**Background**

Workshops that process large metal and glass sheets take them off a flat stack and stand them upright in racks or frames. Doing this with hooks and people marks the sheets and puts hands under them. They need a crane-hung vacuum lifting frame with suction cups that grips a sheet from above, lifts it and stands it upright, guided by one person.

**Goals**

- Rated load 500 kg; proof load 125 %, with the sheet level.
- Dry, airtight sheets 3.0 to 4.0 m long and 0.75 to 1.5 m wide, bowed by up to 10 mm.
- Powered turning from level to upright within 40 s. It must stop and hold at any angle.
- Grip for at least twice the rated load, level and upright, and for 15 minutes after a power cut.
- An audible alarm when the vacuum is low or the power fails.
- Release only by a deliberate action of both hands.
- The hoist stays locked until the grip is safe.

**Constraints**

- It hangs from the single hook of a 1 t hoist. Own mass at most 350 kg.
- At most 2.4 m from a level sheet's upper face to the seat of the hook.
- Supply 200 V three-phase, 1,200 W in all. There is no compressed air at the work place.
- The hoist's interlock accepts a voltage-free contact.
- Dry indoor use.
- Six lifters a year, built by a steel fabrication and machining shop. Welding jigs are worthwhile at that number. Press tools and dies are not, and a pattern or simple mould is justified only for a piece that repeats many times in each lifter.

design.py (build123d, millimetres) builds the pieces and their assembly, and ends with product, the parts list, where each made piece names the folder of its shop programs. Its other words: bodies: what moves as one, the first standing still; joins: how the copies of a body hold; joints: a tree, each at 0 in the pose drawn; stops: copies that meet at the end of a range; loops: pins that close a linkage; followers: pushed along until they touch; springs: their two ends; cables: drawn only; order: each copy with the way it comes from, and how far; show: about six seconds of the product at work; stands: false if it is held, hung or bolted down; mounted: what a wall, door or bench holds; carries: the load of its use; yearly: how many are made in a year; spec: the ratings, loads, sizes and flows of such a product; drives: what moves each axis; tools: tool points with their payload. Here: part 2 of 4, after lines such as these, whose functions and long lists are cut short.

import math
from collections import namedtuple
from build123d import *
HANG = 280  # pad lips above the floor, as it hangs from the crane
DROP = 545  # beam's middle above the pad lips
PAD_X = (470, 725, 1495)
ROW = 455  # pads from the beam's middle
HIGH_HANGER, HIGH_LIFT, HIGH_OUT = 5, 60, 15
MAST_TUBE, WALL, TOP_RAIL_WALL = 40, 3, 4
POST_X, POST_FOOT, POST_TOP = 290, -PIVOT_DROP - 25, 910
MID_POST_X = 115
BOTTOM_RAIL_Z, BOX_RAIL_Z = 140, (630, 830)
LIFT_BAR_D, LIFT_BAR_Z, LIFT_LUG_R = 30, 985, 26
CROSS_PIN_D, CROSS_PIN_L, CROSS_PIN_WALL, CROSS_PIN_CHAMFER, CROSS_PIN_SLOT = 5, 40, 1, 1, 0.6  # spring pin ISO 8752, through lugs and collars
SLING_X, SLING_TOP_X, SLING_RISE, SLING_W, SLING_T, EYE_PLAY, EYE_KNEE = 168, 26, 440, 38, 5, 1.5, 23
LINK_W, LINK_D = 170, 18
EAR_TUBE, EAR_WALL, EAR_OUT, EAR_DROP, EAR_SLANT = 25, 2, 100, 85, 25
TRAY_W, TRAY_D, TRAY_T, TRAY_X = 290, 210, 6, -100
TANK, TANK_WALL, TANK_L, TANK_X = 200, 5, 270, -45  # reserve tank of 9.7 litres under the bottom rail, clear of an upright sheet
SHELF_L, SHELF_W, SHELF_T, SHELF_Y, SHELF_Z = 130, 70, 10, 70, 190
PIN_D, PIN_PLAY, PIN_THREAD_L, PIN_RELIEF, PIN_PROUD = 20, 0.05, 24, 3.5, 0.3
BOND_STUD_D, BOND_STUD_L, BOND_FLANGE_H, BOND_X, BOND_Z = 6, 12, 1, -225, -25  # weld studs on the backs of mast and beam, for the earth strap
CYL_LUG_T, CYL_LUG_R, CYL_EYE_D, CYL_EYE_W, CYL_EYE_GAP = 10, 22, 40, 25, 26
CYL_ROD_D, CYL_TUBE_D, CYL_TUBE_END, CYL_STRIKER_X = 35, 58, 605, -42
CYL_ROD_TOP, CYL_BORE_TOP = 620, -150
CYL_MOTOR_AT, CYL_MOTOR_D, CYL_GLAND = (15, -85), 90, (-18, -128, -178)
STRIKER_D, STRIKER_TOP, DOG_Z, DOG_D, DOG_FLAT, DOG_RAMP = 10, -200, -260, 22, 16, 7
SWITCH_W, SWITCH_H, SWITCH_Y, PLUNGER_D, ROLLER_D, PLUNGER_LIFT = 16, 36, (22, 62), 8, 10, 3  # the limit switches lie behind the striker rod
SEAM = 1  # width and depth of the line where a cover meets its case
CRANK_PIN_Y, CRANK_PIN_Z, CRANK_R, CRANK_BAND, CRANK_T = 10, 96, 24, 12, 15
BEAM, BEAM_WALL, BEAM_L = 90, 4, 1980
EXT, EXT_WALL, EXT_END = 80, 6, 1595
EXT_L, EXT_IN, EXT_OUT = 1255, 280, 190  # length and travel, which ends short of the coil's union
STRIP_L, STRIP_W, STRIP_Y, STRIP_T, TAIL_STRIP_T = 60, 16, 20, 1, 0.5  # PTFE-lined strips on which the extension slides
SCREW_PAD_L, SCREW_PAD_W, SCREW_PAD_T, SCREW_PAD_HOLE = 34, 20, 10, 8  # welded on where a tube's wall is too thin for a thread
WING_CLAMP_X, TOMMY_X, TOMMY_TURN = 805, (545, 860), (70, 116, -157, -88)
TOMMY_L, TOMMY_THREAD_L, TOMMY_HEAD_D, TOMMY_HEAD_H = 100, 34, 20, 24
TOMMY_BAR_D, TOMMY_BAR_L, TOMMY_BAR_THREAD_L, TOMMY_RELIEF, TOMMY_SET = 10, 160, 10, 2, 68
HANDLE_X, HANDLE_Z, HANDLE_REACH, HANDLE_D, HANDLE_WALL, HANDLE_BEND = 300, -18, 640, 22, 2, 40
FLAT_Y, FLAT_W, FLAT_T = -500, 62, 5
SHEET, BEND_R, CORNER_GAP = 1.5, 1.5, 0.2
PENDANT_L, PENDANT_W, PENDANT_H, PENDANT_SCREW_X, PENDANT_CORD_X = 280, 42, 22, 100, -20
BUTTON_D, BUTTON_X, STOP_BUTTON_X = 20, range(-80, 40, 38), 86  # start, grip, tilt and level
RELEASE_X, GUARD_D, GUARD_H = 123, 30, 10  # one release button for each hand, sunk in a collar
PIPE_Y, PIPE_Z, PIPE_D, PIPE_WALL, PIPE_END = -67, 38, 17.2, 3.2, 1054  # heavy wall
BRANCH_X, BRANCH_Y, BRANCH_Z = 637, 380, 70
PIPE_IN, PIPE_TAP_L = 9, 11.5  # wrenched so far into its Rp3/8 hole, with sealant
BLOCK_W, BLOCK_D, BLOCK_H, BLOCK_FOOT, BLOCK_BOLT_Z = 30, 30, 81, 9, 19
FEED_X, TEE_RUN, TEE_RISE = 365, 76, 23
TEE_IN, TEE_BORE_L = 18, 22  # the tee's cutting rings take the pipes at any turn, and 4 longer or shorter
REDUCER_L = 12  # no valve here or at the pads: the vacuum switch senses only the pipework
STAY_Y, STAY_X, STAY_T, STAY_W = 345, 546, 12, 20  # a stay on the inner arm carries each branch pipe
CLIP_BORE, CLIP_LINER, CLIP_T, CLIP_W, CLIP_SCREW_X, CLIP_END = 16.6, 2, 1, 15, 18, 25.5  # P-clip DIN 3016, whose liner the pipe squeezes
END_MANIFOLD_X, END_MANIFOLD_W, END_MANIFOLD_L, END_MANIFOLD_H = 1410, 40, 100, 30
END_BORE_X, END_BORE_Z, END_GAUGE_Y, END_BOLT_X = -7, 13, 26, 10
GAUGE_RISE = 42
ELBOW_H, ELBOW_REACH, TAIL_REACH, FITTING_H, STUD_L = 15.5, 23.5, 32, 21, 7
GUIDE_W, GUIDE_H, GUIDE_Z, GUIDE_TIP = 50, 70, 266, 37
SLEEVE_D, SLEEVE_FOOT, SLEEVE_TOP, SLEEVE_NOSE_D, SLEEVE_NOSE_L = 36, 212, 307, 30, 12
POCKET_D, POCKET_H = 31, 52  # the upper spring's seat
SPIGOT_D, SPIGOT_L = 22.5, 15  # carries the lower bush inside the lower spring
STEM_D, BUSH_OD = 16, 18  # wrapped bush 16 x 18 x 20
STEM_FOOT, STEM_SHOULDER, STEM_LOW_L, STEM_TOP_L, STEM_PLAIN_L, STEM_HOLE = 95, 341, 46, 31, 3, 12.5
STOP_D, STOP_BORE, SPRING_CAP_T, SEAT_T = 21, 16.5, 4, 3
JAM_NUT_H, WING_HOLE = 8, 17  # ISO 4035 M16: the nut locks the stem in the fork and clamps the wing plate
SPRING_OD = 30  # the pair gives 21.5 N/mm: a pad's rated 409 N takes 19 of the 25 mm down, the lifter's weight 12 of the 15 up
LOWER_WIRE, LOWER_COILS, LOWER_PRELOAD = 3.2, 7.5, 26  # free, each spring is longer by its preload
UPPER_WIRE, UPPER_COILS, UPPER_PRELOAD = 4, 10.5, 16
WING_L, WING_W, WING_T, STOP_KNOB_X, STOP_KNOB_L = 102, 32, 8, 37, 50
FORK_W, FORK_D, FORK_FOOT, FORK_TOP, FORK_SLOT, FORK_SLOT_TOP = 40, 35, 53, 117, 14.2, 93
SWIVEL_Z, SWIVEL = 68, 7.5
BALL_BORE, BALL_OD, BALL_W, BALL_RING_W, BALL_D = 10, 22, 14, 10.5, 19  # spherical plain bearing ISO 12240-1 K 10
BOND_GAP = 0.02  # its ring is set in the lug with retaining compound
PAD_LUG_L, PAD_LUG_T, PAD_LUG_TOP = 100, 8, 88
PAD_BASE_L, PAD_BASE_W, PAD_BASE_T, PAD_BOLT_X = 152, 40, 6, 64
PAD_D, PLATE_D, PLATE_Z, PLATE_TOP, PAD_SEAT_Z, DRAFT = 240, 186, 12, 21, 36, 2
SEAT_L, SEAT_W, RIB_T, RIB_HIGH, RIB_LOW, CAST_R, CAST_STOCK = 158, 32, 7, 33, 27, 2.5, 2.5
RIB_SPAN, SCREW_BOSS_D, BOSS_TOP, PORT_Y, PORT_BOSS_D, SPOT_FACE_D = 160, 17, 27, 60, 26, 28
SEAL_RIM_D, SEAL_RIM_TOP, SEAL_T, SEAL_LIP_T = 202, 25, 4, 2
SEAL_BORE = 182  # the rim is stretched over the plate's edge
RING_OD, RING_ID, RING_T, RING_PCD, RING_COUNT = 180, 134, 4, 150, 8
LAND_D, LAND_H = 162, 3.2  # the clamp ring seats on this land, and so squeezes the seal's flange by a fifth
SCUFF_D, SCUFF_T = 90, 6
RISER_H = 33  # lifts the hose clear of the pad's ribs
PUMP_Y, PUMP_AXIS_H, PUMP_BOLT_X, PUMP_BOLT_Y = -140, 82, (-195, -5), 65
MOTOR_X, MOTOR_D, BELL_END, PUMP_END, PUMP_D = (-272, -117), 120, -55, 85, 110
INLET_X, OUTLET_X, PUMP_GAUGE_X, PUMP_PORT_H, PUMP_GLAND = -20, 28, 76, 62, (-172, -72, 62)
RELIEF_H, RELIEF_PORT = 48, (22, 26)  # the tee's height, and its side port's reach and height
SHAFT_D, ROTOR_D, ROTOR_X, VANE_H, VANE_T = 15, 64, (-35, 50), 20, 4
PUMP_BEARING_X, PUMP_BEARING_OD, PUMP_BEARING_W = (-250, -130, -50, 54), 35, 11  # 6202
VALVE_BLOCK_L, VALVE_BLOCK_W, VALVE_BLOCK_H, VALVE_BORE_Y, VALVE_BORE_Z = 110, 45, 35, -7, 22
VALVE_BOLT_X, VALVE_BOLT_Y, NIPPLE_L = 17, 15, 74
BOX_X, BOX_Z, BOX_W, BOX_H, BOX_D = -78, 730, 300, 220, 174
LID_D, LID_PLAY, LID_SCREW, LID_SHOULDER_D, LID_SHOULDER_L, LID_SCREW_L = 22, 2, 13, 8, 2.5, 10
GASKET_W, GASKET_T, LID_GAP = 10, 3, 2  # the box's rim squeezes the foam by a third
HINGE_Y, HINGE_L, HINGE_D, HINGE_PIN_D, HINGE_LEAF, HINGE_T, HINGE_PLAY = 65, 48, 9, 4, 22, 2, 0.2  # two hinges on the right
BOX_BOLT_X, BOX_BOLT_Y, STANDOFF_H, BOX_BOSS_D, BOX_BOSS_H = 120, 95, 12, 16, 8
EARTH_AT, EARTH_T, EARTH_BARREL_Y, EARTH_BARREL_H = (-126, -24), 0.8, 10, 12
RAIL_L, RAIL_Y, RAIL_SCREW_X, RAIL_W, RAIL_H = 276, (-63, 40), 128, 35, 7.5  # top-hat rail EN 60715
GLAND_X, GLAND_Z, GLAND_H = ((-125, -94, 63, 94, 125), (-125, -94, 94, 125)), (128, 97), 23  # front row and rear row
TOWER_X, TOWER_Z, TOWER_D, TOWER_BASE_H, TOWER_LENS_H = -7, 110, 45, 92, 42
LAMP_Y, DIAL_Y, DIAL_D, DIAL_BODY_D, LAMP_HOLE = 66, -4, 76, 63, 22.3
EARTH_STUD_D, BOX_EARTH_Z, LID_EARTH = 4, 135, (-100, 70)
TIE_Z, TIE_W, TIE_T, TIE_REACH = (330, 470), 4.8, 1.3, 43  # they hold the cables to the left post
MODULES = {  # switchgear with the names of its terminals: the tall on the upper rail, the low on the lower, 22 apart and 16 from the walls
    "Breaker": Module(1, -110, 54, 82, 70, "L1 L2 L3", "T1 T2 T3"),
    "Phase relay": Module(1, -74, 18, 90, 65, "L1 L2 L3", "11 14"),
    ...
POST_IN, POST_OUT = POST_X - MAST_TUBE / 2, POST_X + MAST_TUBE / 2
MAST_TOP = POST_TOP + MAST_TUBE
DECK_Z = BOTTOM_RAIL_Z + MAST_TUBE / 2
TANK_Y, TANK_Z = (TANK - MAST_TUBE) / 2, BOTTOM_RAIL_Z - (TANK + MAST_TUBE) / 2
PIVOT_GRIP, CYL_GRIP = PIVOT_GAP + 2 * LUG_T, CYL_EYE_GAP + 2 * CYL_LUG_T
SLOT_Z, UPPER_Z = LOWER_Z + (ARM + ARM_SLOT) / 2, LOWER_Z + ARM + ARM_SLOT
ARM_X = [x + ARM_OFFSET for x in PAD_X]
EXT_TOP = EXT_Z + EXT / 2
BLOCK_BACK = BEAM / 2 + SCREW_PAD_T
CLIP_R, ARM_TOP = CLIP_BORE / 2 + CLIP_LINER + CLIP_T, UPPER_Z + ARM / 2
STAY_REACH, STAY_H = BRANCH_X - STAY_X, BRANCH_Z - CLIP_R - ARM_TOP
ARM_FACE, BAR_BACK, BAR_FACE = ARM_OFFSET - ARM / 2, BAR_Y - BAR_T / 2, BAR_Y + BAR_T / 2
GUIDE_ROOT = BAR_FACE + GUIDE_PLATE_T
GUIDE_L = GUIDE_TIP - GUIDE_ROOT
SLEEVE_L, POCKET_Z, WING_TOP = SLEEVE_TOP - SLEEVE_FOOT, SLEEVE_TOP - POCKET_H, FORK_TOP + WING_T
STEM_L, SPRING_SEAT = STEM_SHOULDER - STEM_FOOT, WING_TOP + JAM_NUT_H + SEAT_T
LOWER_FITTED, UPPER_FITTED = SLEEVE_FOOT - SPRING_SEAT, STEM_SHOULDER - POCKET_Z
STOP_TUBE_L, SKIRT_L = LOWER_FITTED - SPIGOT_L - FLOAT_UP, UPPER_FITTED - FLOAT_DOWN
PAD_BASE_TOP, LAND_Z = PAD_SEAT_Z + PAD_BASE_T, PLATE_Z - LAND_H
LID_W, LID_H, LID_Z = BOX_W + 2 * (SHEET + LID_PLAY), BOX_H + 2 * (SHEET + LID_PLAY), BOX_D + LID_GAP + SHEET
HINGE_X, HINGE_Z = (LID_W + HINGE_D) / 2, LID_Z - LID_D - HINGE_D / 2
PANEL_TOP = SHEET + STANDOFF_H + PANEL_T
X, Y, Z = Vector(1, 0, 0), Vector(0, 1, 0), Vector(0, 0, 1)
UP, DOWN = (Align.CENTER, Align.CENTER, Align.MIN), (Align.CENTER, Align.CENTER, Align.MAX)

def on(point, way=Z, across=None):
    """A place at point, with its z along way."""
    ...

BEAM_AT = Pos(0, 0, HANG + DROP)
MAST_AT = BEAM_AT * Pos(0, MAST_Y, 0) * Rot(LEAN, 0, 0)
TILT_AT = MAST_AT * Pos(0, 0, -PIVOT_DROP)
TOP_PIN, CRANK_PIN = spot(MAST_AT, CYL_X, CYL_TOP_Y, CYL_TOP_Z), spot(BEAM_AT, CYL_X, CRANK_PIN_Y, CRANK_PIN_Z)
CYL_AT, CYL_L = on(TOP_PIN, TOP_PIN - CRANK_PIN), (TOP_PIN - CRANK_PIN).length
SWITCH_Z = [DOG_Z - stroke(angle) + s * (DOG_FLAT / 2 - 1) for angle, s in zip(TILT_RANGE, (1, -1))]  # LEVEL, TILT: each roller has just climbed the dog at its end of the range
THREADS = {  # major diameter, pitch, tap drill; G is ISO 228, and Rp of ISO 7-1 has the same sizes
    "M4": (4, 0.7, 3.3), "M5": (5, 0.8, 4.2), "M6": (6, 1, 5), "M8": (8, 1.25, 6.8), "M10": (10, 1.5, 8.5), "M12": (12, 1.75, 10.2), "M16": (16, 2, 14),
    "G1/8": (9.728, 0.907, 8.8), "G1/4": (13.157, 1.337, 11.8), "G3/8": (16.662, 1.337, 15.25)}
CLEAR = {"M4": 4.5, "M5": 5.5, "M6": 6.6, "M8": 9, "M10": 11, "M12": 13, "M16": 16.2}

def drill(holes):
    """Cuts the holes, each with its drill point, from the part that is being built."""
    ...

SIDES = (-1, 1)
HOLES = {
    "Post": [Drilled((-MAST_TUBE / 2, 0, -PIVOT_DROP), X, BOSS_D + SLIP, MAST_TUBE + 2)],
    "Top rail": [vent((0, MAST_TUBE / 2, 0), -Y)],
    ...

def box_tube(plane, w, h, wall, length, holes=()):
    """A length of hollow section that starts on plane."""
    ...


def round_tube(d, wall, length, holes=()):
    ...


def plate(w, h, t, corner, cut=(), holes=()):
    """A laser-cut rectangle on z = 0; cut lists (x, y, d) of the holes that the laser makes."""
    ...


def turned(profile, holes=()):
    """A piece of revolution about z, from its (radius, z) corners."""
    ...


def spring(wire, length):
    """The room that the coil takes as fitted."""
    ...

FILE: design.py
def make_guide_tube():
    return box_tube(Plane.ZX.offset(GUIDE_ROOT), GUIDE_H, GUIDE_W, WALL, GUIDE_L, HOLES["Guide tube"])


SLEEVE_PROFILE = [
    (BUSH_OD / 2, -SPIGOT_L), (SPIGOT_D / 2 - 0.5, -SPIGOT_L), (SPIGOT_D / 2, 0.5 - SPIGOT_L), (SPIGOT_D / 2, 0),
    (SLEEVE_NOSE_D / 2, 0), (SLEEVE_NOSE_D / 2, SLEEVE_NOSE_L), (SLEEVE_D / 2 - 1, SLEEVE_NOSE_L), (SLEEVE_D / 2, SLEEVE_NOSE_L + 1), (SLEEVE_D / 2, SLEEVE_L),
    (POCKET_D / 2 + 0.5, SLEEVE_L), (POCKET_D / 2, SLEEVE_L - 0.5), (POCKET_D / 2, SLEEVE_L - POCKET_H), (BUSH_OD / 2, SLEEVE_L - POCKET_H)]


def make_guide_sleeve():
    return turned(SLEEVE_PROFILE, HOLES["Guide sleeve"])


STEM_R = (STEM_D - PIN_PLAY) / 2
STEM_PROFILE = [
    (0, 0), (6.6, 0), (8, 1.4), (8, STEM_LOW_L), (STEM_R, STEM_LOW_L), (STEM_R, STEM_L - 0.5), (STEM_R - 0.5, STEM_L),
    (6, STEM_L), (6, STEM_L + STEM_TOP_L - 1.2), (4.8, STEM_L + STEM_TOP_L), (0, STEM_L + STEM_TOP_L)]


def make_stem():
    """M16 into the fork, M12 for the spring cap's nut."""
    return turned(STEM_PROFILE)


STOP_PROFILE = [(STOP_BORE / 2, STOP_TUBE_L), (STOP_D / 2, STOP_TUBE_L), (STOP_D / 2, 0), (SPRING_OD / 2, 0), (SPRING_OD / 2, -SEAT_T), (STOP_BORE / 2, -SEAT_T)]


def make_stop_tube():
    """Its flange seats the lower spring, which holds it down on the jam nut."""
    return turned(STOP_PROFILE)


CAP_PROFILE = [
    (STOP_BORE / 2, -SKIRT_L), (STOP_D / 2, -SKIRT_L), (STOP_D / 2, 0), (SPRING_OD / 2, 0), (SPRING_OD / 2, SPRING_CAP_T),
    (STEM_HOLE / 2, SPRING_CAP_T), (STEM_HOLE / 2, 0), (STOP_BORE / 2, 0)]


def make_spring_cap():
    """Seats the upper spring; over 1.25 times the rated load, its skirt lands on the sleeve."""
    return turned(CAP_PROFILE)


def make_lower_spring():
    return spring(LOWER_WIRE, LOWER_FITTED)


def make_upper_spring():
    return spring(UPPER_WIRE, UPPER_FITTED)


def make_wing_plate():
    with BuildPart() as wing:
        with BuildSketch():
            SlotOverall(WING_L, WING_W)
            Circle(WING_HOLE / 2, mode=Mode.SUBTRACT)
        extrude(amount=WING_T)
        drill(HOLES["Wing plate"])
    return wing.part


def make_fork():
    with BuildPart() as fork:
        with Locations((0, 0, FORK_FOOT)):
            Box(FORK_W, FORK_D, FORK_TOP - FORK_FOOT, align=UP)
            Box(FORK_W, FORK_SLOT, FORK_SLOT_TOP - FORK_FOOT, align=UP, mode=Mode.SUBTRACT)
        drill(HOLES["Fork"])
    return fork.part


def make_pad_lug():
    """The swivel's middle is the origin; the stop knobs bear on its top edge."""
    with BuildPart() as lug:
        with BuildSketch() as outline:
            with Locations((0, PAD_BASE_TOP - SWIVEL_Z)):
                Rectangle(PAD_LUG_L, PAD_LUG_TOP - PAD_BASE_TOP, align=(Align.CENTER, Align.MIN))
            fillet(outline.vertices().group_by(Axis.Y)[-1], 4)
        extrude(amount=PAD_LUG_T)
        drill(HOLES["Pad lug"])
    return lug.part


def make_pad_base():
    return plate(PAD_BASE_L, PAD_BASE_W, PAD_BASE_T, 6, [(s * PAD_BOLT_X, 0, CLEAR["M8"]) for s in SIDES])


def pad_casting():
    """The ribbed disc as it is cast, with stock on its underside and its seat."""
    seat_top, seat_edge = PAD_SEAT_Z + CAST_STOCK, SEAT_W / 2 - 2
    with BuildPart() as casting:
        with BuildSketch(Plane.XY.offset(LAND_Z - CAST_STOCK)):
            Circle(PLATE_D / 2 + (LAND_H + CAST_STOCK) * math.tan(math.radians(DRAFT)))
        extrude(amount=PLATE_TOP - LAND_Z + CAST_STOCK, taper=DRAFT)
        with BuildSketch(Plane.XY.offset(PLATE_TOP)) as star:
            for turn in (45, 90, 135):
                SlotCenterToCenter(RIB_SPAN, RIB_T, rotation=turn)
            SlotOverall(SEAT_L, SEAT_W)
            with PolarLocations(RIB_SPAN / 2, 4, 45):
                Circle(SCREW_BOSS_D / 2)
            with Locations((0, PORT_Y)):
                Circle(PORT_BOSS_D / 2)
            fillet([v for v in star.vertices() if max(abs(v.X), abs(v.Y)) < RIB_SPAN / 2 - 1 and not (abs(v.X) > SEAT_W * 1.5 and abs(v.Y) < SEAT_W)], CAST_R + 1)
        extrude(amount=seat_top - PLATE_TOP, taper=DRAFT)
        fillet([e for e in casting.edges().filter_by_position(Axis.Z, PLATE_TOP - 0.1, PLATE_TOP + 0.1) if e.length < PLATE_D], CAST_R)
        with BuildSketch(Plane.YZ):  # the ribs fall away from the seat
            Polygon((seat_edge, seat_top), (seat_edge + seat_top - RIB_HIGH, RIB_HIGH), (PLATE_D / 2, RIB_LOW), (PLATE_D / 2, seat_top), align=None)
            mirror(about=Plane.YZ)
        extrude(amount=PLATE_D / 2, both=True, mode=Mode.SUBTRACT)
    return casting.part


def make_pad_plate():
    casting = pad_casting()
    with BuildPart() as pad:
        add(casting)
        split(bisect_by=Plane.XY.offset(PLATE_Z))
        with BuildSketch(Plane.XY.offset(LAND_Z)):
            Circle(LAND_D / 2)
        extrude(amount=LAND_H)
        split(bisect_by=Plane.XY.offset(PAD_SEAT_Z), keep=Keep.BOTTOM)
        with Locations((0, PORT_Y, BOSS_TOP)):
            Cylinder(SPOT_FACE_D / 2, PAD_SEAT_Z, align=UP, mode=Mode.SUBTRACT)
        drill(HOLES["Pad plate"])
    return pad.part


SEAL_PROFILE = [
    (LAND_D / 2 + 0.5, PLATE_Z - SEAL_T), (PLATE_D / 2 + 4, PLATE_Z - SEAL_T), (PAD_D / 2 - 6, 0), (PAD_D / 2, 0), (PAD_D / 2, SEAL_LIP_T), (SEAL_RIM_D / 2, PLATE_Z + SEAL_T),
    (SEAL_RIM_D / 2 - 1, SEAL_RIM_TOP - 2), (SEAL_RIM_D / 2 - 3, SEAL_RIM_TOP), (SEAL_BORE / 2 + 0.3, SEAL_RIM_TOP), (SEAL_BORE / 2, PLATE_Z), (LAND_D / 2 + 0.5, PLATE_Z)]


def make_pad_seal():
    """As it leaves the mould; fitted, its rim grips the plate and the clamp ring presses into its flange."""
    return turned(SEAL_PROFILE)


def make_clamp_ring():
    return round_tube(RING_OD, (RING_OD - RING_ID) / 2, RING_T, HOLES["Clamp ring"])


def make_scuff_pad():
    with BuildPart() as pad:
        Cylinder(SCUFF_D / 2, SCUFF_T, align=UP)
    return pad.part


# ================================================================ bought: fasteners
def hexagon(flats, z0, z1, mode=Mode.ADD):
    """Adds a hexagon to the part that is being built, or cuts a socket."""
    extrude(Plane.XY.offset(z0) * Face(Wire.make_polygon([Vector(flats / math.sqrt(3), 0).rotate(Axis.Z, 60 * k) for k in range(6)])), amount=z1 - z0, dir=Z, mode=mode)


def rod(d, z0, z1, mode=Mode.ADD, place=Location()):
    """Adds a round length along the z of place to the part that is being built, or bores it out."""
    with Locations(place * Pos(0, 0, z0)):
        Cylinder(d / 2, z1 - z0, align=UP, mode=mode)


def bore(d, z0, z1, place=Location()):
    rod(d, z0, z1, Mode.SUBTRACT, place)


def slab(x0, x1, y0, y1, z0, z1, mode=Mode.ADD):
    with Locations((x0, y0, z0)):
        Box(x1 - x0, y1 - y0, z1 - z0, align=Align.MIN, mode=mode)


def hex_bolt(d, length, flats, head, flange=0):
    with BuildPart() as bolt:
        rod(d, -length, 0)
        hexagon(flats, 0, head)
        if flange:
            rod(flange, 0, 1.5)
    return bolt.part


def socket_screw(d, length, head_d, head_h, key):
    with BuildPart() as screw:
        rod(d, -length, 0)
        rod(head_d, 0, head_h)
        hexagon(key, 0.45 * head_h, head_h, Mode.SUBTRACT)
    return screw.part


def nut(d, flats, height, collar=0):
    with BuildPart() as piece:
        hexagon(flats, 0, height)
        if collar:
            rod(flats - 1.5, height, height + collar)
        bore(d, 0, height + collar)
    return piece.part


def wing_screw(d, length, span, height):
    lobe = span / 6
    with BuildPart() as screw:
        rod(d, -length, 0)
        Cone(d, 0.82 * d, height / 2, align=UP)
        with BuildSketch(Plane.XZ):
            for s in SIDES:
                with Locations((s * (span / 2 - lobe), height - lobe)):
                    Circle(lobe)
            Polygon((-d / 2, 2), (d / 2, 2), (span / 2 - 0.5 * lobe, height - 1.7 * lobe), (span / 2 - lobe, height - lobe), (0, height / 2), (lobe - span / 2, height - lobe), (0.5 * lobe - span / 2, height - 1.7 * lobe), align=None)
        extrude(amount=0.22 * d, both=True)
    return screw.part


def knob_screw(d, length, head_d, head_h, hub_d, hub_h):
    with BuildPart() as screw:
        rod(head_d, hub_h, hub_h + head_h)
        chamfer(screw.edges().filter_by(GeomType.CIRCLE), head_h / 5)
        rod(hub_d, 0, hub_h)
        rod(d, -length, 0)
    return screw.part


def make_lid_screw():
    """Turned only with a key; its shoulder passes through the lid's skirt, and its head draws the lid tight against the hinges."""
    with BuildPart() as screw:
        rod(20, 0, 5)
        chamfer(screw.edges().group_by(Axis.Z)[-1], 1.5)
        rod(LID_SHOULDER_D, -LID_SHOULDER_L, 0)
        rod(5, -LID_SCREW_L, 0)
        hexagon(4, 2, 5, Mode.SUBTRACT)
    return screw.part


def hinge_leaf(knuckles, face, way):
    """Knuckles on the z axis, as (from, to), and a leaf that lies on x = face and runs along way times y"""
    with BuildPart() as leaf:
        slab(face, face + HINGE_T, *sorted((way * (HINGE_D / 2 + HINGE_PLAY), way * HINGE_LEAF)), -HINGE_L / 2, HINGE_L / 2)
        for z0, z1 in knuckles:
            rod(HINGE_D, z0, z1)
            slab(face, 0, *sorted((0, way * HINGE_D)), z0, z1)
        bore(HINGE_PIN_D + 0.1 * (way < 0), -HINGE_L, HINGE_L)
    return leaf.part


def make_box_hinge():
    return hinge_leaf([sorted((s * HINGE_L / 2, s * HINGE_L / 6)) for s in SIDES], BOX_W / 2 - HINGE_X, 1)


def make_lid_hinge():
    return hinge_leaf([(HINGE_PLAY - HINGE_L / 6, HINGE_L / 6)], LID_W / 2 - HINGE_X, -1)


def make_hinge_pin():
    with BuildPart() as pin:
        rod(HINGE_PIN_D, -HINGE_L / 2, HINGE_L / 2)
        rod(HINGE_D - 2, HINGE_L / 2, HINGE_L / 2 + 2)
    return pin.part


def make_lid_gasket():
    w, h = (span - 2 * (SHEET + BEND_R) for span in (LID_W, LID_H))
    with BuildPart() as gasket:
        with BuildSketch():
            Rectangle(w, h)
            Rectangle(w - 2 * GASKET_W, h - 2 * GASKET_W, mode=Mode.SUBTRACT)
        extrude(amount=GASKET_T)
    return gasket.part


def slide_strip(t):
    with BuildPart() as strip:
        Box(STRIP_L, STRIP_W, t, align=UP)
    return strip.part


def make_clip_band():
    """The pipe runs along z; the legs lie on y = -CLIP_R, drawn shut by their screw."""
    with BuildPart() as band:
        with BuildSketch():
            Circle(CLIP_R)
            with Locations((0, -CLIP_R)):
                Rectangle(CLIP_END, 2 * CLIP_T, align=(Align.MAX, Align.MIN))
            Circle(CLIP_R - CLIP_T, mode=Mode.SUBTRACT)
        extrude(amount=CLIP_W / 2, both=True)
        bore(6.4, 0, 2 * CLIP_T, on((-CLIP_SCREW_X, -CLIP_R, 0), Y))
    return band.part


def make_clip_liner():
    with BuildPart() as liner:
        Cylinder(CLIP_R - CLIP_T, CLIP_W)
        Cylinder(CLIP_BORE / 2, CLIP_W, mode=Mode.SUBTRACT)
    return liner.part


def make_ring_screw():
    with BuildPart() as screw:
        rod(5, -10, -3.1)
        Cone(2.5, 5.6, 3.1, align=DOWN)
        hexagon(3, -2.2, 0, Mode.SUBTRACT)
    return screw.part


def make_swivel_screw():
    with BuildPart() as screw:
        rod(8, -13, 0)
        rod(BALL_BORE - 0.03, 0, 25)
        rod(16, 25, 32)
        hexagon(5, 28, 32, Mode.SUBTRACT)
    return screw.part


def make_stem_knob():
    with BuildPart() as knob:
        rod(30, 9, 19)
        chamfer(knob.edges().filter_by(GeomType.CIRCLE), 2)
        rod(18, 0, 9)
        bore(12, 0, 15)
    return knob.part


def make_star_knob():
    with BuildPart() as knob:
        with BuildSketch(Plane.XY.offset(13)):
            Circle(20)
            with PolarLocations(23, 7):
                Circle(6.5, mode=Mode.SUBTRACT)
        extrude(amount=13)
        rod(14, 0, 13)
        rod(8, -16, 0)
    return knob.part


def make_ball_knob():
    with BuildPart() as knob:
        with Locations((0, 0, 8)):
            Sphere(10)
        split(bisect_by=Plane.XY)
        bore(6, 0, 11)
    return knob.part


def make_cross_pin():
    with BuildPart() as pin:
        with Locations((0, 0, -CROSS_PIN_L / 2)):
            Cylinder(CROSS_PIN_D / 2, CROSS_PIN_L)
            chamfer(pin.edges().filter_by(GeomType.CIRCLE), CROSS_PIN_CHAMFER, 0.5 * CROSS_PIN_WALL)
            Cylinder(CROSS_PIN_D / 2 - CROSS_PIN_WALL, CROSS_PIN_L, mode=Mode.SUBTRACT)
        with Locations((0, -CROSS_PIN_D / 2, -CROSS_PIN_L / 2)):
            Box(CROSS_PIN_SLOT, CROSS_PIN_D, CROSS_PIN_L, mode=Mode.SUBTRACT)
    return pin.part


def make_standoff():
    with BuildPart() as standoff:
        hexagon(10, 0, STANDOFF_H)
        rod(6, -8, 0)
        bore(6, 3, STANDOFF_H)
    return standoff.part


def make_clinch_nut():
    return turned([(2.5, -0.9), (3.2, -0.9), (3.2, 0), (4.35, 0), (4.35, 2), (2.5, 2)])


def make_swivel_ring():
    with BuildPart() as ring:
        Cylinder((BALL_OD - BOND_GAP) / 2, BALL_RING_W)
        Sphere(BALL_D / 2 + 0.02, mode=Mode.SUBTRACT)
    return ring.part


def make_swivel_ball():
    with BuildPart() as ball:
        Sphere(BALL_D / 2)
        Cylinder(BALL_D, BALL_W, mode=Mode.INTERSECT)
        bore(BALL_BORE, -BALL_W, BALL_W)
    return ball.part


def make_sling_leg():
    """A webbing leg with an eye round the lifting bar, which is the x axis, and one round the master link."""
    with BuildPart() as leg:
        with BuildSketch(Plane.YZ):
            Rectangle(SLING_T, SLING_RISE, align=(Align.CENTER, Align.MIN))
            for at, way, d in ((0, 1, LIFT_BAR_D), (SLING_RISE, -1, LINK_D)):
                r = d / 2 + EYE_PLAY
                with Locations((0, at + way * EYE_PLAY)):
                    Circle(r + SLING_T)
                    Polygon(*((s * x, way * y) for s in SIDES for x, y in ((r + 2, r - 4), (SLING_T / 2, 5 * r))[::s]), align=None)
                    Circle(r, mode=Mode.SUBTRACT)
        extrude(amount=SLING_X + SLING_W)
        with BuildSketch(Plane.XZ):  # the band slants between its eyes
            middle = ((SLING_X, -EYE_KNEE), (SLING_X, EYE_KNEE), (SLING_TOP_X, SLING_RISE), (SLING_TOP_X, SLING_RISE + EYE_KNEE))
            Polygon(*((x + s * SLING_W / 2, z) for s in SIDES[::-1] for x, z in middle[::s]), align=None)
        extrude(amount=LIFT_BAR_D, both=True, mode=Mode.INTERSECT)
    return leg.part


def make_master_link():
    """A triangle link for webbing, which hangs in the crane's hook"""
    with BuildPart() as link:
        with BuildLine(Plane.XZ) as path:
            FilletPolyline((-LINK_W / 2, 0), (LINK_W / 2, 0), (0, LINK_W), radius=1.25 * LINK_D, close=True)
        with BuildSketch(Plane.YZ):
            Circle(LINK_D / 2)
        sweep(path=path.line)
    return link.part


# ================================================================ bought: fittings, valves and gauges; each seats on z = 0, its thread below
def stud(size, flats, height):
    rod(THREADS[size][0], -STUD_L, 0)
    hexagon(flats, 0, height)


def make_elbow(tube):
    out = on((0, 0, ELBOW_H), X)
    with BuildPart() as elbow:
        stud("G1/4", 16, 5.5)
        rod(14, 5.5, ELBOW_H + 7.5)
        rod(13, 0, ELBOW_REACH, place=out)
        bore(5.6, -STUD_L, ELBOW_H + 3)
        bore(5.2, 0, 9, out)
        bore(tube + 0.2, 9, ELBOW_REACH, out)
    return elbow.part


def make_straight_fitting():
    with BuildPart() as fitting:
        stud("G1/4", 16, 5.5)
        rod(13.8, 5.5, FITTING_H)
        bore(6, -STUD_L, 3)
        bore(8.2, 3, FITTING_H)
    return fitting.part


def make_exhaust_tail():
    out = on((0, 0, ELBOW_H), X)
    with BuildPart() as tail:
        stud("G3/8", 19, 6)
        rod(18, 6, ELBOW_H + 9)
        rod(10, 0, TAIL_REACH, place=out)
        bore(8.5, -STUD_L, ELBOW_H + 5)
        bore(7.5, 0, TAIL_REACH, out)
    return tail.part


def make_feed_tail():
    with BuildPart() as tail:
        stud("G3/8", 19, 6)
        rod(10, 6, FITTING_H)
        bore(7.5, -STUD_L, FITTING_H)
    return tail.part

def make_feed_tee():
    """The run lies along x, with a nut and cutting ring at each end, and the tapped branch looks up."""
    run = on((0, 0, 0), X)
    with BuildPart() as tee:
        rod(22, -TEE_RUN / 2, TEE_RUN / 2, place=run)
        rod(21, 0, TEE_RISE)
        rod(25, TEE_RISE - 5, TEE_RISE)
        for end in (on((s * TEE_RUN / 2, 0, 0), -s * X) for s in SIDES):
            with BuildSketch(Plane(end)):
                RegularPolygon(27 / 2, 6, major_radius=False)
            extrude(amount=14)
            bore(PIPE_D, 0, TEE_BORE_L, end)
        bore(THREADS["G3/8"][0], TEE_RISE - 10, TEE_RISE)
        bore(13, -TEE_RUN / 2, TEE_RUN / 2, run)
        bore(12, 0, TEE_RISE)
    return tee.part


def make_port_plug():
    with BuildPart() as plug:
        stud("G1/4", 17, 6)
    return plug.part


def make_pad_riser():
    with BuildPart() as riser:
        stud("G1/4", 18, RISER_H)
        bore(8, -STUD_L, RISER_H)
        bore(THREADS["G1/4"][0], RISER_H - 9, RISER_H)
    return riser.part


def make_pipe_socket():
    with BuildPart() as socket:
        rod(22, 0, 26)
        bore(THREADS["G3/8"][0], 0, 26)
    return socket.part


def make_end_reducer():
    with BuildPart() as reducer:
        stud("G3/8", 19, REDUCER_L)
        bore(8, -STUD_L, REDUCER_L)
        bore(THREADS["G1/4"][0], REDUCER_L - 9, REDUCER_L)
    return reducer.part


def gauge_case(d, depth):
    """A gauge's case, with its pointer at rest, about the z axis; the dial lies 3 under the rim at z = 0."""
    with BuildPart() as case:
        rod(d, -depth, 0)
        chamfer(case.edges().filter_by(GeomType.CIRCLE), 0.8)
        bore(d - 5, -4, 0)
        rod(3, -4, -1)
        with BuildSketch(Plane.XY.offset(-2.2)):
            Rectangle(0.42 * d, 1.2, rotation=-45, align=(Align.MIN, Align.CENTER))
        extrude(amount=0.8)
    return case.part


def gauge_dial(d, place):
    with BuildPart() as dial:
        with BuildSketch(Plane(place).offset(-4)):
            Circle(d / 2 - 2.5)
            Circle(1.5, mode=Mode.SUBTRACT)
            with PolarLocations(0.36 * d, 11, -45, 270, endpoint=True):
                Rectangle(0.09 * d, 0.9, mode=Mode.SUBTRACT)
        extrude(amount=1)
    return dial.part


GAUGE_FACE = on((0, -13, GAUGE_RISE), -Y)


def make_gauge():
    case = gauge_case(40, 22)
    with BuildPart() as gauge:
        stud("G1/8", 13, 8)
        rod(10, 8, GAUGE_RISE - 17)
        add(GAUGE_FACE * case)
        bore(3, -STUD_L, 12)
    return gauge.part


def make_gauge_dial():
    return gauge_dial(40, GAUGE_FACE)


def make_box_gauge():
    case = gauge_case(DIAL_D, 10)
    with BuildPart() as gauge:
        add(Pos(0, 0, 10) * case)
        rod(DIAL_BODY_D, -28, 0)
        rod(12, -42, -28)
        bore(6.2, -42, -32)
    return gauge.part


def make_box_gauge_dial():
    return gauge_dial(DIAL_D, Pos(0, 0, 10))


RELIEF_SIDE = on((-RELIEF_PORT[0], 0, RELIEF_PORT[1]), -X)


def make_relief_tee():
    """The air passes up through it; bare, it turns clear of its neighbour, and then takes the relief valve in its side."""
    with BuildPart() as tee:
        stud("G3/8", 24, 8)
        rod(28, 8, RELIEF_H - 10)
        hexagon(24, RELIEF_H - 10, RELIEF_H)
        rod(22, -RELIEF_PORT[0], 0, place=RELIEF_SIDE)
        bore(11, -STUD_L, RELIEF_H)
        bore(9, -RELIEF_PORT[0], 0, RELIEF_SIDE)
        bore(THREADS["G3/8"][0], RELIEF_H - 9, RELIEF_H)
        bore(THREADS["G3/8"][0], -9, 0, RELIEF_SIDE)
    return tee.part


def make_relief_valve():
    with BuildPart() as valve:
        stud("G3/8", 22, 7)
        rod(20, 7, 14)
        rod(8, 14, 18)
        bore(9, -STUD_L, 5)
    return valve.part


def make_relief_knob():
    with BuildPart() as knob:
        rod(24, 18, 32)
        chamfer(knob.edges().filter_by(GeomType.CIRCLE), 2)
    return knob.part


def make_check_valve():
    out = on((0, 0, 30), X)
    with BuildPart() as valve:
        stud("G3/8", 22, 16)
        rod(20, 16, 40)
        rod(10, 0, 32, place=out)
        bore(9, -STUD_L, 35)
        bore(7.5, 0, 32, out)
    return valve.part


def make_reserve_valve():
    out = on((0, 0, 16), X)
    with BuildPart() as valve:
        stud("G1/4", 17, 6)
        slab(-11, 11, -11, 11, 6, 27)
        rod(13, 0, 24, place=out)
        bore(6, -STUD_L, 20)
        bore(5.2, 0, 12, out)
        bore(8.2, 12, 24, out)
    return valve.part


def solenoid_coil(w, z0, z1):
    with BuildPart() as coil:
        slab(-w / 2, w / 2, -w / 2, w / 2, z0, z1)
        fillet(coil.edges().filter_by(Axis.Z), w / 5)
        rod(w / 2, z1, z1 + 6)
        rod(12, 0, w / 2 + 10, place=on((0, 0, z1 - 12), Y))
        bore(6.2, w / 2, w / 2 + 10, on((0, 0, z1 - 12), Y))
    return coil.part


def make_control_valve():
    """The line port looks along +x; two hose tails look up for the pump, and the muffler screws in at -x."""
    with BuildPart() as valve:
        slab(-48, 48, -20, 20, -18, 18)
        for x in (10, 33):
            rod(10, 18, 40, place=Pos(x, 0, 0))
            bore(7.5, 0, 40, Pos(x, 0, 0))
        bore(10, 0, 48, on((0, 0, 0), X))
        bore(THREADS["G3/8"][0], 48 - PIPE_TAP_L, 48, on((0, 0, 0), X))
        bore(THREADS["G1/4"][0], 38, 48, on((0, 0, 0), -X))
    return valve.part


def make_muffler():
    with BuildPart() as muffler:
        stud("G1/4", 17, 6)
        with Locations((0, 0, 6)):
            Cone(8, 5.5, 22, align=UP)
        bore(7, -STUD_L, 20)
    return muffler.part


def make_nipple():
    return round_tube(THREADS["G3/8"][0], 2.5, NIPPLE_L)


def make_line_filter():
    with BuildPart() as head:
        stud("G3/8", 22, 6)
        slab(-16, 16, -16, 16, 6, 56)
        rod(48, 16, 82, place=on((0, 0, 31), X))
        rod(10, 56, 80)
        bore(7.5, -STUD_L, 80)
    return head.part


# ================================================================ bought: pump set, origin on the tray under its axis
SHAFT = on((0, 0, PUMP_AXIS_H), X)


def terminal_box(w, h, depth):
    """A motor's terminal box on z = 0, with the seam of its lid and four screws."""
    seam = depth - 5
    with BuildPart() as case:
        with BuildSketch():
            RectangleRounded(w, h, 8)
        extrude(amount=depth)
        with BuildSketch(Plane.XY.offset(seam)):
            Rectangle(w, h)
            RectangleRounded(w - 2 * SEAM, h - 2 * SEAM, 8 - SEAM, mode=Mode.SUBTRACT)
        extrude(amount=SEAM, mode=Mode.SUBTRACT)
        with Locations((0, 0, depth)):
            with GridLocations(w - 16, h - 16, 2, 2):
                Cylinder(4, 3, align=UP)
        with Locations((0, 0, depth + 3)):
            with GridLocations(w - 16, h - 16, 2, 2):
                Box(8, 1.2, 1.5, align=DOWN, mode=Mode.SUBTRACT)
    return case.part


def make_pump_base():
    with BuildPart() as base:
        slab(-245, 15, -85, 85, 0, 20)
        fillet(base.edges().filter_by(Axis.Z), 10)
        chamfer(base.edges().group_by(Axis.Z)[-1], 3)
        for x in PUMP_BOLT_X:
            for s in SIDES:
                bore(8, 0, 17, Pos(x, s * PUMP_BOLT_Y, 0))
        with BuildSketch(Plane.XY.offset(20)):  # heads of the pump's foot bolts
            with Locations(*((2, s * 72) for s in SIDES)):
                RegularPolygon(13 / 2, 6, major_radius=False)
        extrude(amount=5.5)
    return base.part


def make_pump_motor():
    terminals_case = terminal_box(62, 68, 42)
    with BuildPart() as motor:
        rod(MOTOR_D, *MOTOR_X, place=SHAFT)
        fillet(motor.edges().filter_by(GeomType.CIRCLE).group_by(Axis.X)[0], 14)
        rod(MOTOR_D + 4, MOTOR_X[0] + 34, MOTOR_X[0] + 38, place=SHAFT)  # rim of the fan cowl
        slab(-228, -135, -52, 52, 20, 30)
        slab(-222, -141, -35, 35, 30, 45)
        add(on((PUMP_GLAND[0] - 31, -45, PUMP_AXIS_H - 4), -Y) * terminals_case)
        bore(16, 0, 12, on(PUMP_GLAND, -X))
        bore(61, -230, -140, SHAFT)
        bore(SHAFT_D + 3, PUMP_BEARING_X[0], MOTOR_X[1], SHAFT)
        for x in PUMP_BEARING_X[:2]:
            bore(PUMP_BEARING_OD, x, x + PUMP_BEARING_W, SHAFT)
    return motor.part


def make_pump_body():
    with BuildPart() as body:
        with BuildSketch(Plane.YZ.offset(MOTOR_X[1])) as bell:  # coupling housing
            with Locations((0, 20)):
                Rectangle(130, 108, align=(Align.CENTER, Align.MIN))
            fillet(bell.vertices().group_by(Axis.Y)[-1], 22)
        extrude(amount=BELL_END - MOTOR_X[1])
        rod(PUMP_D - 14, BELL_END, PUMP_END - 20, place=SHAFT)
        for x in range(BELL_END + 6, PUMP_END - 24, 14):  # cooling fins
            rod(PUMP_D, x, x + 4, place=SHAFT)
        with BuildSketch(Plane.YZ.offset(26)):  # exhaust silencer and end cover
            with Locations((-8, PUMP_AXIS_H - 6)):
                RectangleRounded(126, 66, 14)
        extrude(amount=PUMP_END - 26)
        slab(-45, 8, -40, 40, 20, 45)
        rod(40, 30, 66, place=on((INLET_X, 0, PUMP_AXIS_H + 4), -Y))
        rod(30, 60, 69, place=on((-88, 0, PUMP_AXIS_H - 6), -Y))  # inspection plug
        for x in (INLET_X, OUTLET_X):
            rod(32, 30, PUMP_PORT_H, place=Pos(x, 0, PUMP_AXIS_H))
            bore(11, 0, PUMP_PORT_H, Pos(x, 0, PUMP_AXIS_H))
            bore(THREADS["G3/8"][0], PUMP_PORT_H - 10, PUMP_PORT_H, Pos(x, 0, PUMP_AXIS_H))
        bore(THREADS["G1/8"][0], 18, 27, Pos(PUMP_GAUGE_X, -20, PUMP_AXIS_H))
        bore(ROTOR_D + 9, ROTOR_X[0] - 0.1, ROTOR_X[1] + 0.1, Pos(0, 0, -4.4) * SHAFT)  # the eccentric chamber
        bore(50, MOTOR_X[1], BELL_END - 5, SHAFT)
        bore(SHAFT_D + 3, MOTOR_X[1], PUMP_BEARING_X[3] + PUMP_BEARING_W, SHAFT)
        for x in PUMP_BEARING_X[2:]:
            bore(PUMP_BEARING_OD, x, x + PUMP_BEARING_W, SHAFT)
    return body.part


def make_pump_filter():
    with BuildPart() as case:
        rod(86, 66, 100, place=on((INLET_X, 0, PUMP_AXIS_H + 4), -Y))
        fillet(case.edges().filter_by(GeomType.CIRCLE).group_by(Axis.Y)[0], 14)
        rod(20, 100, 108, place=on((INLET_X, 0, PUMP_AXIS_H + 4), -Y))
    return case.part


def make_pump_rotor():
    """Motor rotor, coupling and slotted vane rotor on their shafts, along z"""
    with BuildPart() as rotor:
        rod(SHAFT_D - 0.04, PUMP_BEARING_X[0], PUMP_BEARING_X[3] + PUMP_BEARING_W - 0.5)
        rod(60, -225, -145)
        rod(40, -108, -68)
        rod(ROTOR_D, *ROTOR_X)
        with BuildSketch(Plane.XY.offset(ROTOR_X[0])):
            with PolarLocations(ROTOR_D / 2, 4):
                Rectangle(2 * VANE_H + 0.4, VANE_T)
        extrude(amount=ROTOR_X[1] - ROTOR_X[0], mode=Mode.SUBTRACT)
    return rotor.part


def make_pump_vane():
    with BuildPart() as vane:
        slab(ROTOR_D / 2 - VANE_H - 0.2, ROTOR_D / 2 - 0.2, -VANE_T / 2, VANE_T / 2, *ROTOR_X)
    return vane.part


# ================================================================ bought: power cylinder
def make_cylinder_case():
    motor, terminals_case = Pos(*CYL_MOTOR_AT, 0), terminal_box(74, 66, 46)
    web, ends = CYL_STRIKER_X + SWITCH_W / 2, (-CYL_TUBE_END, SWITCH_Z[0] + SWITCH_H)
    with BuildPart() as case:
        with BuildSketch(Plane.XY.offset(-28)) as gear_case:
            Circle(52)
            with Locations(CYL_MOTOR_AT):
                Circle(CYL_MOTOR_D / 2 + 1)
            Polygon((-48, -10), (48, 6), (CYL_MOTOR_AT[0] + 44, CYL_MOTOR_AT[1] + 7), (CYL_MOTOR_AT[0] - 44, CYL_MOTOR_AT[1] - 7), align=None)
        extrude(amount=-72)
        chamfer(case.edges().group_by(Axis.Z)[-1], 6)
        with BuildSketch(Plane.XY.offset(-64)):  # seam of the gear case's halves
            add(gear_case.sketch_local)
            offset(amount=-SEAM, mode=Mode.SUBTRACT)
        extrude(amount=SEAM, mode=Mode.SUBTRACT)
        with Locations(motor * Pos(0, 0, -100)):  # lugs and bolts of the motor's flange
            with PolarLocations(CYL_MOTOR_D / 2 + 6, 2, -135, 180):
                Cylinder(8, 18, align=UP)
                Cylinder(5, 6, align=DOWN)
        rod(CYL_EYE_D, -CYL_EYE_W / 2, CYL_EYE_W / 2, place=on((0, 0, 0), X))
        slab(-CYL_EYE_W / 2, CYL_EYE_W / 2, -CYL_EYE_D / 2, CYL_EYE_D / 2, -28, 0)
        bore(PIN_D + 0.05, -CYL_EYE_W, CYL_EYE_W, on((0, 0, 0), X))
        chamfer(case.edges(Select.LAST).filter_by(GeomType.CIRCLE), 1)
        rod(84, -190, -100)  # thrust bearing housing
        rod(CYL_TUBE_D, -CYL_TUBE_END, -190)
        rod(CYL_TUBE_D + 6, -CYL_TUBE_END, 16 - CYL_TUBE_END)
        rod(CYL_MOTOR_D, -225, -100, place=motor)
        add(on((CYL_GLAND[0] + 37, -112, CYL_GLAND[2]), -Y) * terminals_case)
        bore(16, 0, 12, on(CYL_GLAND, X))
        slab(CYL_STRIKER_X - 9, -20, -9, 9, -CYL_TUBE_END, 12 - CYL_TUBE_END)  # the striker rod's guide
        slab(web, -15, 14, SWITCH_Y[0], *ends)  # the rail on which the limit switches are set
        slab(web, web + 4, *SWITCH_Y, *ends)
        bore(STRIKER_D + 0.4, -CYL_TUBE_END, 12 - CYL_TUBE_END, Pos(CYL_STRIKER_X, 0, 0))
        bore(CYL_ROD_D + 0.1, -CYL_TUBE_END, CYL_BORE_TOP)
    return case.part


def make_limit_switch():
    """The striker rod is the z axis, and the plunger lies along y."""
    with BuildPart() as case:
        slab(-SWITCH_W / 2, SWITCH_W / 2, *SWITCH_Y, -SWITCH_H / 2, SWITCH_H / 2)
        bore(PLUNGER_D + 0.1, SWITCH_Y[0], SWITCH_Y[0] + 16, on((0, 0, 0), Y))
        bore(6.2, -SWITCH_H / 2, 8 - SWITCH_H / 2, Pos(0, SWITCH_Y[1] - 10, 0))
    return case.part


def make_switch_plunger():
    """Its roller's axis is the x axis."""
    with BuildPart() as plunger:
        rod(ROLLER_D, -2, 2, place=on((0, 0, 0), X))
        rod(PLUNGER_D, 0, 20, place=on((0, 0, 0), Y))
    return plunger.part


def make_striker_dog():
    """Set on the striker rod by its screw; its ramps rise at 30 degrees."""
    flat, foot = DOG_FLAT / 2, DOG_D / 2 - DOG_RAMP * math.tan(math.radians(30))
    half = [(STRIKER_D / 2, flat + DOG_RAMP), (foot, flat + DOG_RAMP), (DOG_D / 2, flat)]
    collar = turned(half + [(r, -z) for r, z in reversed(half)])
    with BuildPart() as dog:
        add(collar)
        rod(10, DOG_D / 2 - 2, DOG_D / 2 + 8, place=on((0, 0, 0), -X))
    return dog.part


def make_cylinder_brake():
    with BuildPart() as cover:
        rod(72, -268, -225, place=Pos(*CYL_MOTOR_AT, 0))
        chamfer(cover.edges().group_by(Axis.Z)[0], 4)
    return cover.part


def make_cylinder_rod():
    """The fork's pin is the origin."""
    pin = on((0, 0, 0), X)
    with BuildPart() as ram:
        rod(36, -CYL_GRIP / 2, CYL_GRIP / 2, place=pin)
        slab(-CYL_GRIP / 2, CYL_GRIP / 2, -18, 18, 0, 50)
        slab(-CRANK_T / 2 - 0.5, CRANK_T / 2 + 0.5, -20, 20, -20, 38, Mode.SUBTRACT)
        bore(PIN_D, -CYL_GRIP, CYL_GRIP, pin)
        rod(CYL_ROD_D, 50, CYL_ROD_TOP)
        slab(CYL_STRIKER_X - 9, 0, -9, 9, 50, 58)
        rod(STRIKER_D, 58, CYL_L + STRIKER_TOP, place=Pos(CYL_STRIKER_X, 0, 0))
    return ram.part


# ================================================================ bought: electrics
def make_din_rail():
    with BuildPart() as hat:
        slab(-RAIL_L / 2, RAIL_L / 2, -13.5, 13.5, 0, RAIL_H)
        slab(-RAIL_L / 2, RAIL_L / 2, -RAIL_W / 2, RAIL_W / 2, RAIL_H - 1, RAIL_H)
        slab(-RAIL_L / 2, RAIL_L / 2, -12.5, 12.5, 1, RAIL_H, Mode.SUBTRACT)
        for s in SIDES:
            bore(CLEAR["M4"], 0, 1, Pos(s * RAIL_SCREW_X, 0, 0))
    return hat.part


def terminals(module):
    """Where each terminal lies on the module's shoulders."""
    rows = ((module.upper.split(), 1), (module.lower.split(), -1))
    return {label: Vector(module.w * ((k + 0.5) / len(labels) - 0.5), end * 0.38 * module.h, 0.7 * module.depth) for labels, end in rows for k, label in enumerate(labels)}


def din_module(name):
    """A stepped case whose foot hooks behind the rail's lips; z = 0 is the rail's face."""
    _, _, w, h, depth, *_ = MODULES[name]
    with BuildPart() as case:
        slab(-w / 2, w / 2, -h / 2, h / 2, -4, 0.7 * depth)
        slab(-w / 2, w / 2, -h / 4, h / 4, 0.7 * depth, depth)
        slab(-w / 2, w / 2, -RAIL_W / 2, RAIL_W / 2, -1, 0, Mode.SUBTRACT)
        slab(-w / 2, w / 2, 0.7 - RAIL_W / 2, RAIL_W / 2 - 0.7, -4, -1, Mode.SUBTRACT)
        for label, point in terminals(MODULES[name]).items():
            bore(6.2 if label in ("PORT", "TEE") else 4, -8, 0, Pos(point))
    return case.part


def make_cable_tie():
    """Drawn tight round the post and the cables in front of it."""
    half = MAST_TUBE / 2
    with BuildSketch() as bundle:
        Polygon((-half, half), (-half, -half), (-13, -TIE_REACH), (11, -TIE_REACH), (half, -half), (half, half), align=None)
        fillet(bundle.vertices(), 2 * WALL)
    with BuildPart() as tie:
        with BuildSketch():
            offset(bundle.sketch, TIE_T)
            add(bundle.sketch, mode=Mode.SUBTRACT)
            with Locations((0, half)):
                Rectangle(8, 6, align=(Align.CENTER, Align.MIN))
        extrude(amount=TIE_W / 2, both=True)
    return tie.part


def make_earth_stud():
    with BuildPart() as pin:
        rod(EARTH_STUD_D, 0, 8)
    return pin.part


def make_bond_stud():
    with BuildPart() as pin:
        rod(BOND_STUD_D + 1.5, 0, BOND_FLANGE_H)
        rod(BOND_STUD_D, 0, BOND_STUD_L)
    return pin.part


def earth_lug(d):
    """A ring terminal for a stud of that size, whose barrel stands up."""
    barrel = Pos(0, EARTH_BARREL_Y, 0)
    with BuildPart() as lug:
        with BuildSketch():
            with Locations((0, EARTH_BARREL_Y / 2)):
                SlotCenterToCenter(EARTH_BARREL_Y, d + 4.5, rotation=90)
            Circle(d / 2 + 0.15, mode=Mode.SUBTRACT)
        extrude(amount=EARTH_T)
        rod(6, EARTH_T, EARTH_BARREL_H, place=barrel)
        bore(4, 3, EARTH_BARREL_H, barrel)
    return lug.part


def make_gland():  # M16 x 1.5
    with BuildPart() as gland:
        rod(16, -8, 0)
        hexagon(19, 0, 5)
        rod(16, 5, 8)
        hexagon(19, 8, GLAND_H - 5)
        with Locations((0, 0, GLAND_H - 5)):
            Cone(9.3, 7, 5, align=UP)
        bore(10.2, -8, GLAND_H)
    return gland.part


def make_power_lamp():
    with BuildPart() as lamp:
        rod(29, 0, 5)
        rod(22, -27, 0)
        rod(20, -42, -27)
        bore(18, -1, 5)  # the lens screws in
    return lamp.part


def make_buzzer():
    with BuildPart() as buzzer:
        rod(29, 0, 6)
        rod(22, -20, 0)
        rod(20, -32, -20)
        with Locations((0, 0, 6)):  # sound holes
            with PolarLocations(7, 6):
                Cylinder(1.5, 3, align=DOWN, mode=Mode.SUBTRACT)
    return buzzer.part


def make_lamp_lens():
    with BuildPart() as lens:
        rod(23, 5, 13)
        fillet(lens.edges().group_by(Axis.Z)[-1], 4)
        rod(18, 0.5, 5)
    return lens.part


def make_tower_base():
    with BuildPart() as base:
        rod(TOWER_D, 0, TOWER_BASE_H)
        rod(TOWER_D + 4, 0, 6)
        rod(22, -14, 0)
        bore(8, -14, 10)
    return base.part


def tower_lens(tier):
    with BuildPart() as lens:
        rod(TOWER_D, TOWER_BASE_H + tier * TOWER_LENS_H, TOWER_BASE_H + (tier + 1) * TOWER_LENS_H)
        chamfer(lens.edges().filter_by(GeomType.CIRCLE), 1)
    return lens.part


def make_tower_cap():
    with BuildPart() as cap:
        rod(TOWER_D, TOWER_BASE_H + 2 * TOWER_LENS_H, TOWER_BASE_H + 2 * TOWER_LENS_H + 8)
        fillet(cap.edges().group_by(Axis.Z)[-1], 3)
    return cap.part


def make_pendant():
    with BuildPart() as case:
        slab(-PENDANT_L / 2, PENDANT_L / 2, -PENDANT_W / 2, PENDANT_W / 2, 0, PENDANT_H)
        fillet(case.edges().filter_by(Axis.Z), 8)
        with Locations(*((s * RELEASE_X, 0, PENDANT_H) for s in SIDES)):
            Cylinder(GUARD_D / 2, GUARD_H, align=UP)
            Cylinder(BUTTON_D / 2 + 2, GUARD_H, align=UP, mode=Mode.SUBTRACT)
        with Locations(*((x, 0, PENDANT_H) for x in (-RELEASE_X, *BUTTON_X, RELEASE_X))):
            Cylinder(BUTTON_D / 2, 5, align=UP)
        for s in SIDES:
            bore(4, 0, 10, Pos(s * PENDANT_SCREW_X, 0, 0))
        rod(12, -8, 0, place=Pos(PENDANT_CORD_X, 0, 0))  # cord grip
        bore(7.2, -8, 6, Pos(PENDANT_CORD_X, 0, 0))
    return case.part


def make_stop_button():
    with BuildPart() as button:
        rod(34, PENDANT_H + 22, PENDANT_H + 34, place=Pos(STOP_BUTTON_X, 0, 0))
        fillet(button.edges().group_by(Axis.Z)[-1], 6)
        rod(BUTTON_D, PENDANT_H, PENDANT_H + 22, place=Pos(STOP_BUTTON_X, 0, 0))
    return button.part


def plug(d, length, cord):
    """A locking plug that lies along z; its cord enters at z = 0"""
    with BuildPart() as case:
        rod(d, 0.25 * length, length)
        Cone(0.8 * cord, d / 2, 0.25 * length, align=UP)
        with BuildSketch(Plane.XY.offset(length)):
            with PolarLocations(d / 4, 4):
                Rectangle(1.6, d / 6)
        extrude(amount=18)
        bore(cord + 0.2, 0, 15)
    return case.part


# ================================================================ places
TURN = Rot(0, 0, 180)
ENDS = [BEAM_AT * TURN, BEAM_AT]  # left, right: +x looks to that end
STATIONS = [(s, t, k) for t in SIDES for s in SIDES for k in range(3)[::s]]  # side, row, arm: front row from left to right, then the rear row
SEATS = [Pos(s * PAD_X[k], t * (ROW + HIGH_OUT * (i == HIGH_HANGER)), HANG) * Rot(0, 0, 90 - 90 * t) for i, (s, t, k) in enumerate(STATIONS)]
HANGERS = [Pos(0, 0, HIGH_LIFT * (i == HIGH_HANGER)) * seat for i, seat in enumerate(SEATS)]
CARRIAGES = [seat * Pos(0, BAR_BACK, DROP + SLOT_Z) * Rot(0, 90 - 90 * s * t, 0) for seat, (s, t, k) in zip(SEATS, STATIONS)]  # +x looks at the arm
INNER_ARMS = [BEAM_AT * Pos(s * x, 0, 0) for s in SIDES for x in ARM_X[:2]]
END_ARMS = [end * Pos(ARM_X[2], 0, 0) for end in ENDS]
EARS = [MAST_AT * turn * Pos(POST_OUT, 0, MAST_TOP - EAR_TUBE / 2) for turn in (TURN, Location())]
BOX_AT = MAST_AT * on((BOX_X, -MAST_TUBE / 2 - BOX_BOSS_H, BOX_Z), -Y)
LID_FACE = BOX_AT * Pos(0, 0, LID_Z)
PUMP_AT = MAST_AT * Pos(0, PUMP_Y, DECK_Z + TRAY_T)
VALVES_AT = MAST_AT * Pos(0, SHELF_Y, SHELF_Z + SHELF_T)
VALVE_LINE = VALVES_AT * Pos(0, VALVE_BORE_Y, VALVE_BORE_Z - 2)
CONTROL_AT = VALVE_LINE * Pos(2 * PIPE_IN - VALVE_BLOCK_L / 2 - NIPPLE_L - 48, 0, 0)
TANK_PORTS = MAST_AT * on((TANK_X + TANK_L / 2, TANK_Y, TANK_Z), X)
RELIEF_TEES = [PUMP_AT * Pos(x, 0, PUMP_AXIS_H + PUMP_PORT_H) * Rot(0, 0, turn) for x, turn in ((INLET_X, 0), (OUTLET_X, 115))]
HANDLE_AT = BEAM_AT * Pos(0, 0, HANDLE_Z)
HOLDER_AT = HANDLE_AT * Pos(0, FLAT_Y, FLAT_T / 2)
BLOCKS = [BEAM_AT * Pos(s * BRANCH_X, -BLOCK_BACK, 0) for s in SIDES]
MANIFOLDS = [BEAM_AT * Pos(s * BRANCH_X, t * BRANCH_Y, BRANCH_Z) * Rot(0, 0, 90 - 90 * t) for s in SIDES for t in SIDES]
END_MANIFOLDS = [end * Pos(END_MANIFOLD_X, 0, EXT_TOP + SCREW_PAD_T) for end in ENDS]
END_REDUCERS = [BEAM_AT * on((s * (PIPE_END + 26 - PIPE_IN), PIPE_Y, PIPE_Z), s * X, Z) for s in SIDES]
STAYS = [BEAM_AT * on((s * STAY_X, t * STAY_Y, ARM_TOP), -s * Y, s * X) for s in SIDES for t in SIDES]
SWITCHES = [CYL_AT * Pos(CYL_STRIKER_X, 0, z) * Rot(0, turn, 0) for z, turn in zip(SWITCH_Z, (0, 180))]  # their cable entries face each other
TOMMIES = [end * Pos(x, 0, EXT_TOP) * Rot(0, 0, TOMMY_TURN[2 * e + k]) for e, end in enumerate(ENDS) for k, x in enumerate(TOMMY_X)]
TOMMY_BARS = [tommy * on((TOMMY_SET - TOMMY_BAR_L / 2, 0, TOMMY_L - TOMMY_HEAD_H / 2), X) for tommy in TOMMIES]
PIVOTS = [TILT_AT * on((s * POST_X, 0, 0), s * X) for s in SIDES]
CYL_PINS = [on(pin, -X) for pin in (TOP_PIN, CRANK_PIN)]
PAD_ELBOW_TURN = (90, 90, 0, 0, 90, 90, 0, 90, 90, 90, 90, 180)  # each elbow swivels toward its hose


def each(frames, *places):
    return [frame * place for frame in frames for place in places]


def upright(z):
    return Pos(0, 0, z)


def facing_front(places):
    return [Pos(place.position) for place in places]


VALVE_SEATS = each([VALVES_AT], *(Pos(s * VALVE_BOLT_X, VALVE_BOLT_Y, VALVE_BLOCK_H) for s in SIDES))
BLOCK_SEATS = each(BLOCKS, *(on((s * SCREW_PAD_HOLE, -BLOCK_D, BLOCK_BOLT_Z), -Y) for s in SIDES))
END_SEATS = each(END_MANIFOLDS, *(Pos(END_BOLT_X, s * SCREW_PAD_HOLE, END_MANIFOLD_H) for s in SIDES))
LID_AT = LID_FACE * Rot(0, 180, 0)
EARTH_STUDS = [BOX_AT * on((-BOX_W / 2, 0, BOX_EARTH_Z), X), LID_AT * Pos(*LID_EARTH, 0)]
EARTH_SEATS = [BOX_AT * Pos(*EARTH_AT, PANEL_TOP), *each(EARTH_STUDS, upright(SHEET))]  # mounting plate, box, lid
BOND_STUDS = [MAST_AT * on((BOND_X, MAST_TUBE / 2, BOTTOM_RAIL_Z), Y), BEAM_AT * on((BOND_X, BEAM / 2, BOND_Z), Y)]
HINGES = each([BOX_AT], *(on((HINGE_X, s * HINGE_Y, HINGE_Z), Y) for s in SIDES))
CLIPS = each(STAYS, Pos(STAY_REACH, STAY_H + CLIP_R, 0))
CLIP_SEATS = each(CLIPS, on((-CLIP_SCREW_X, 2 * CLIP_T - CLIP_R, 0), Y))
TAIL_X = EXT_END - EXT_L + STRIP_L / 2
AT = {
    # mast weldment
    "Post": each([MAST_AT], *(Pos(s * POST_X, 0, 0) for s in SIDES)),
    "Top rail": [MAST_AT * upright(POST_TOP + MAST_TUBE / 2)],
    "Bottom rail": [MAST_AT * upright(BOTTOM_RAIL_Z)],
    "Mid post": [MAST_AT * Pos(MID_POST_X, 0, DECK_Z)],
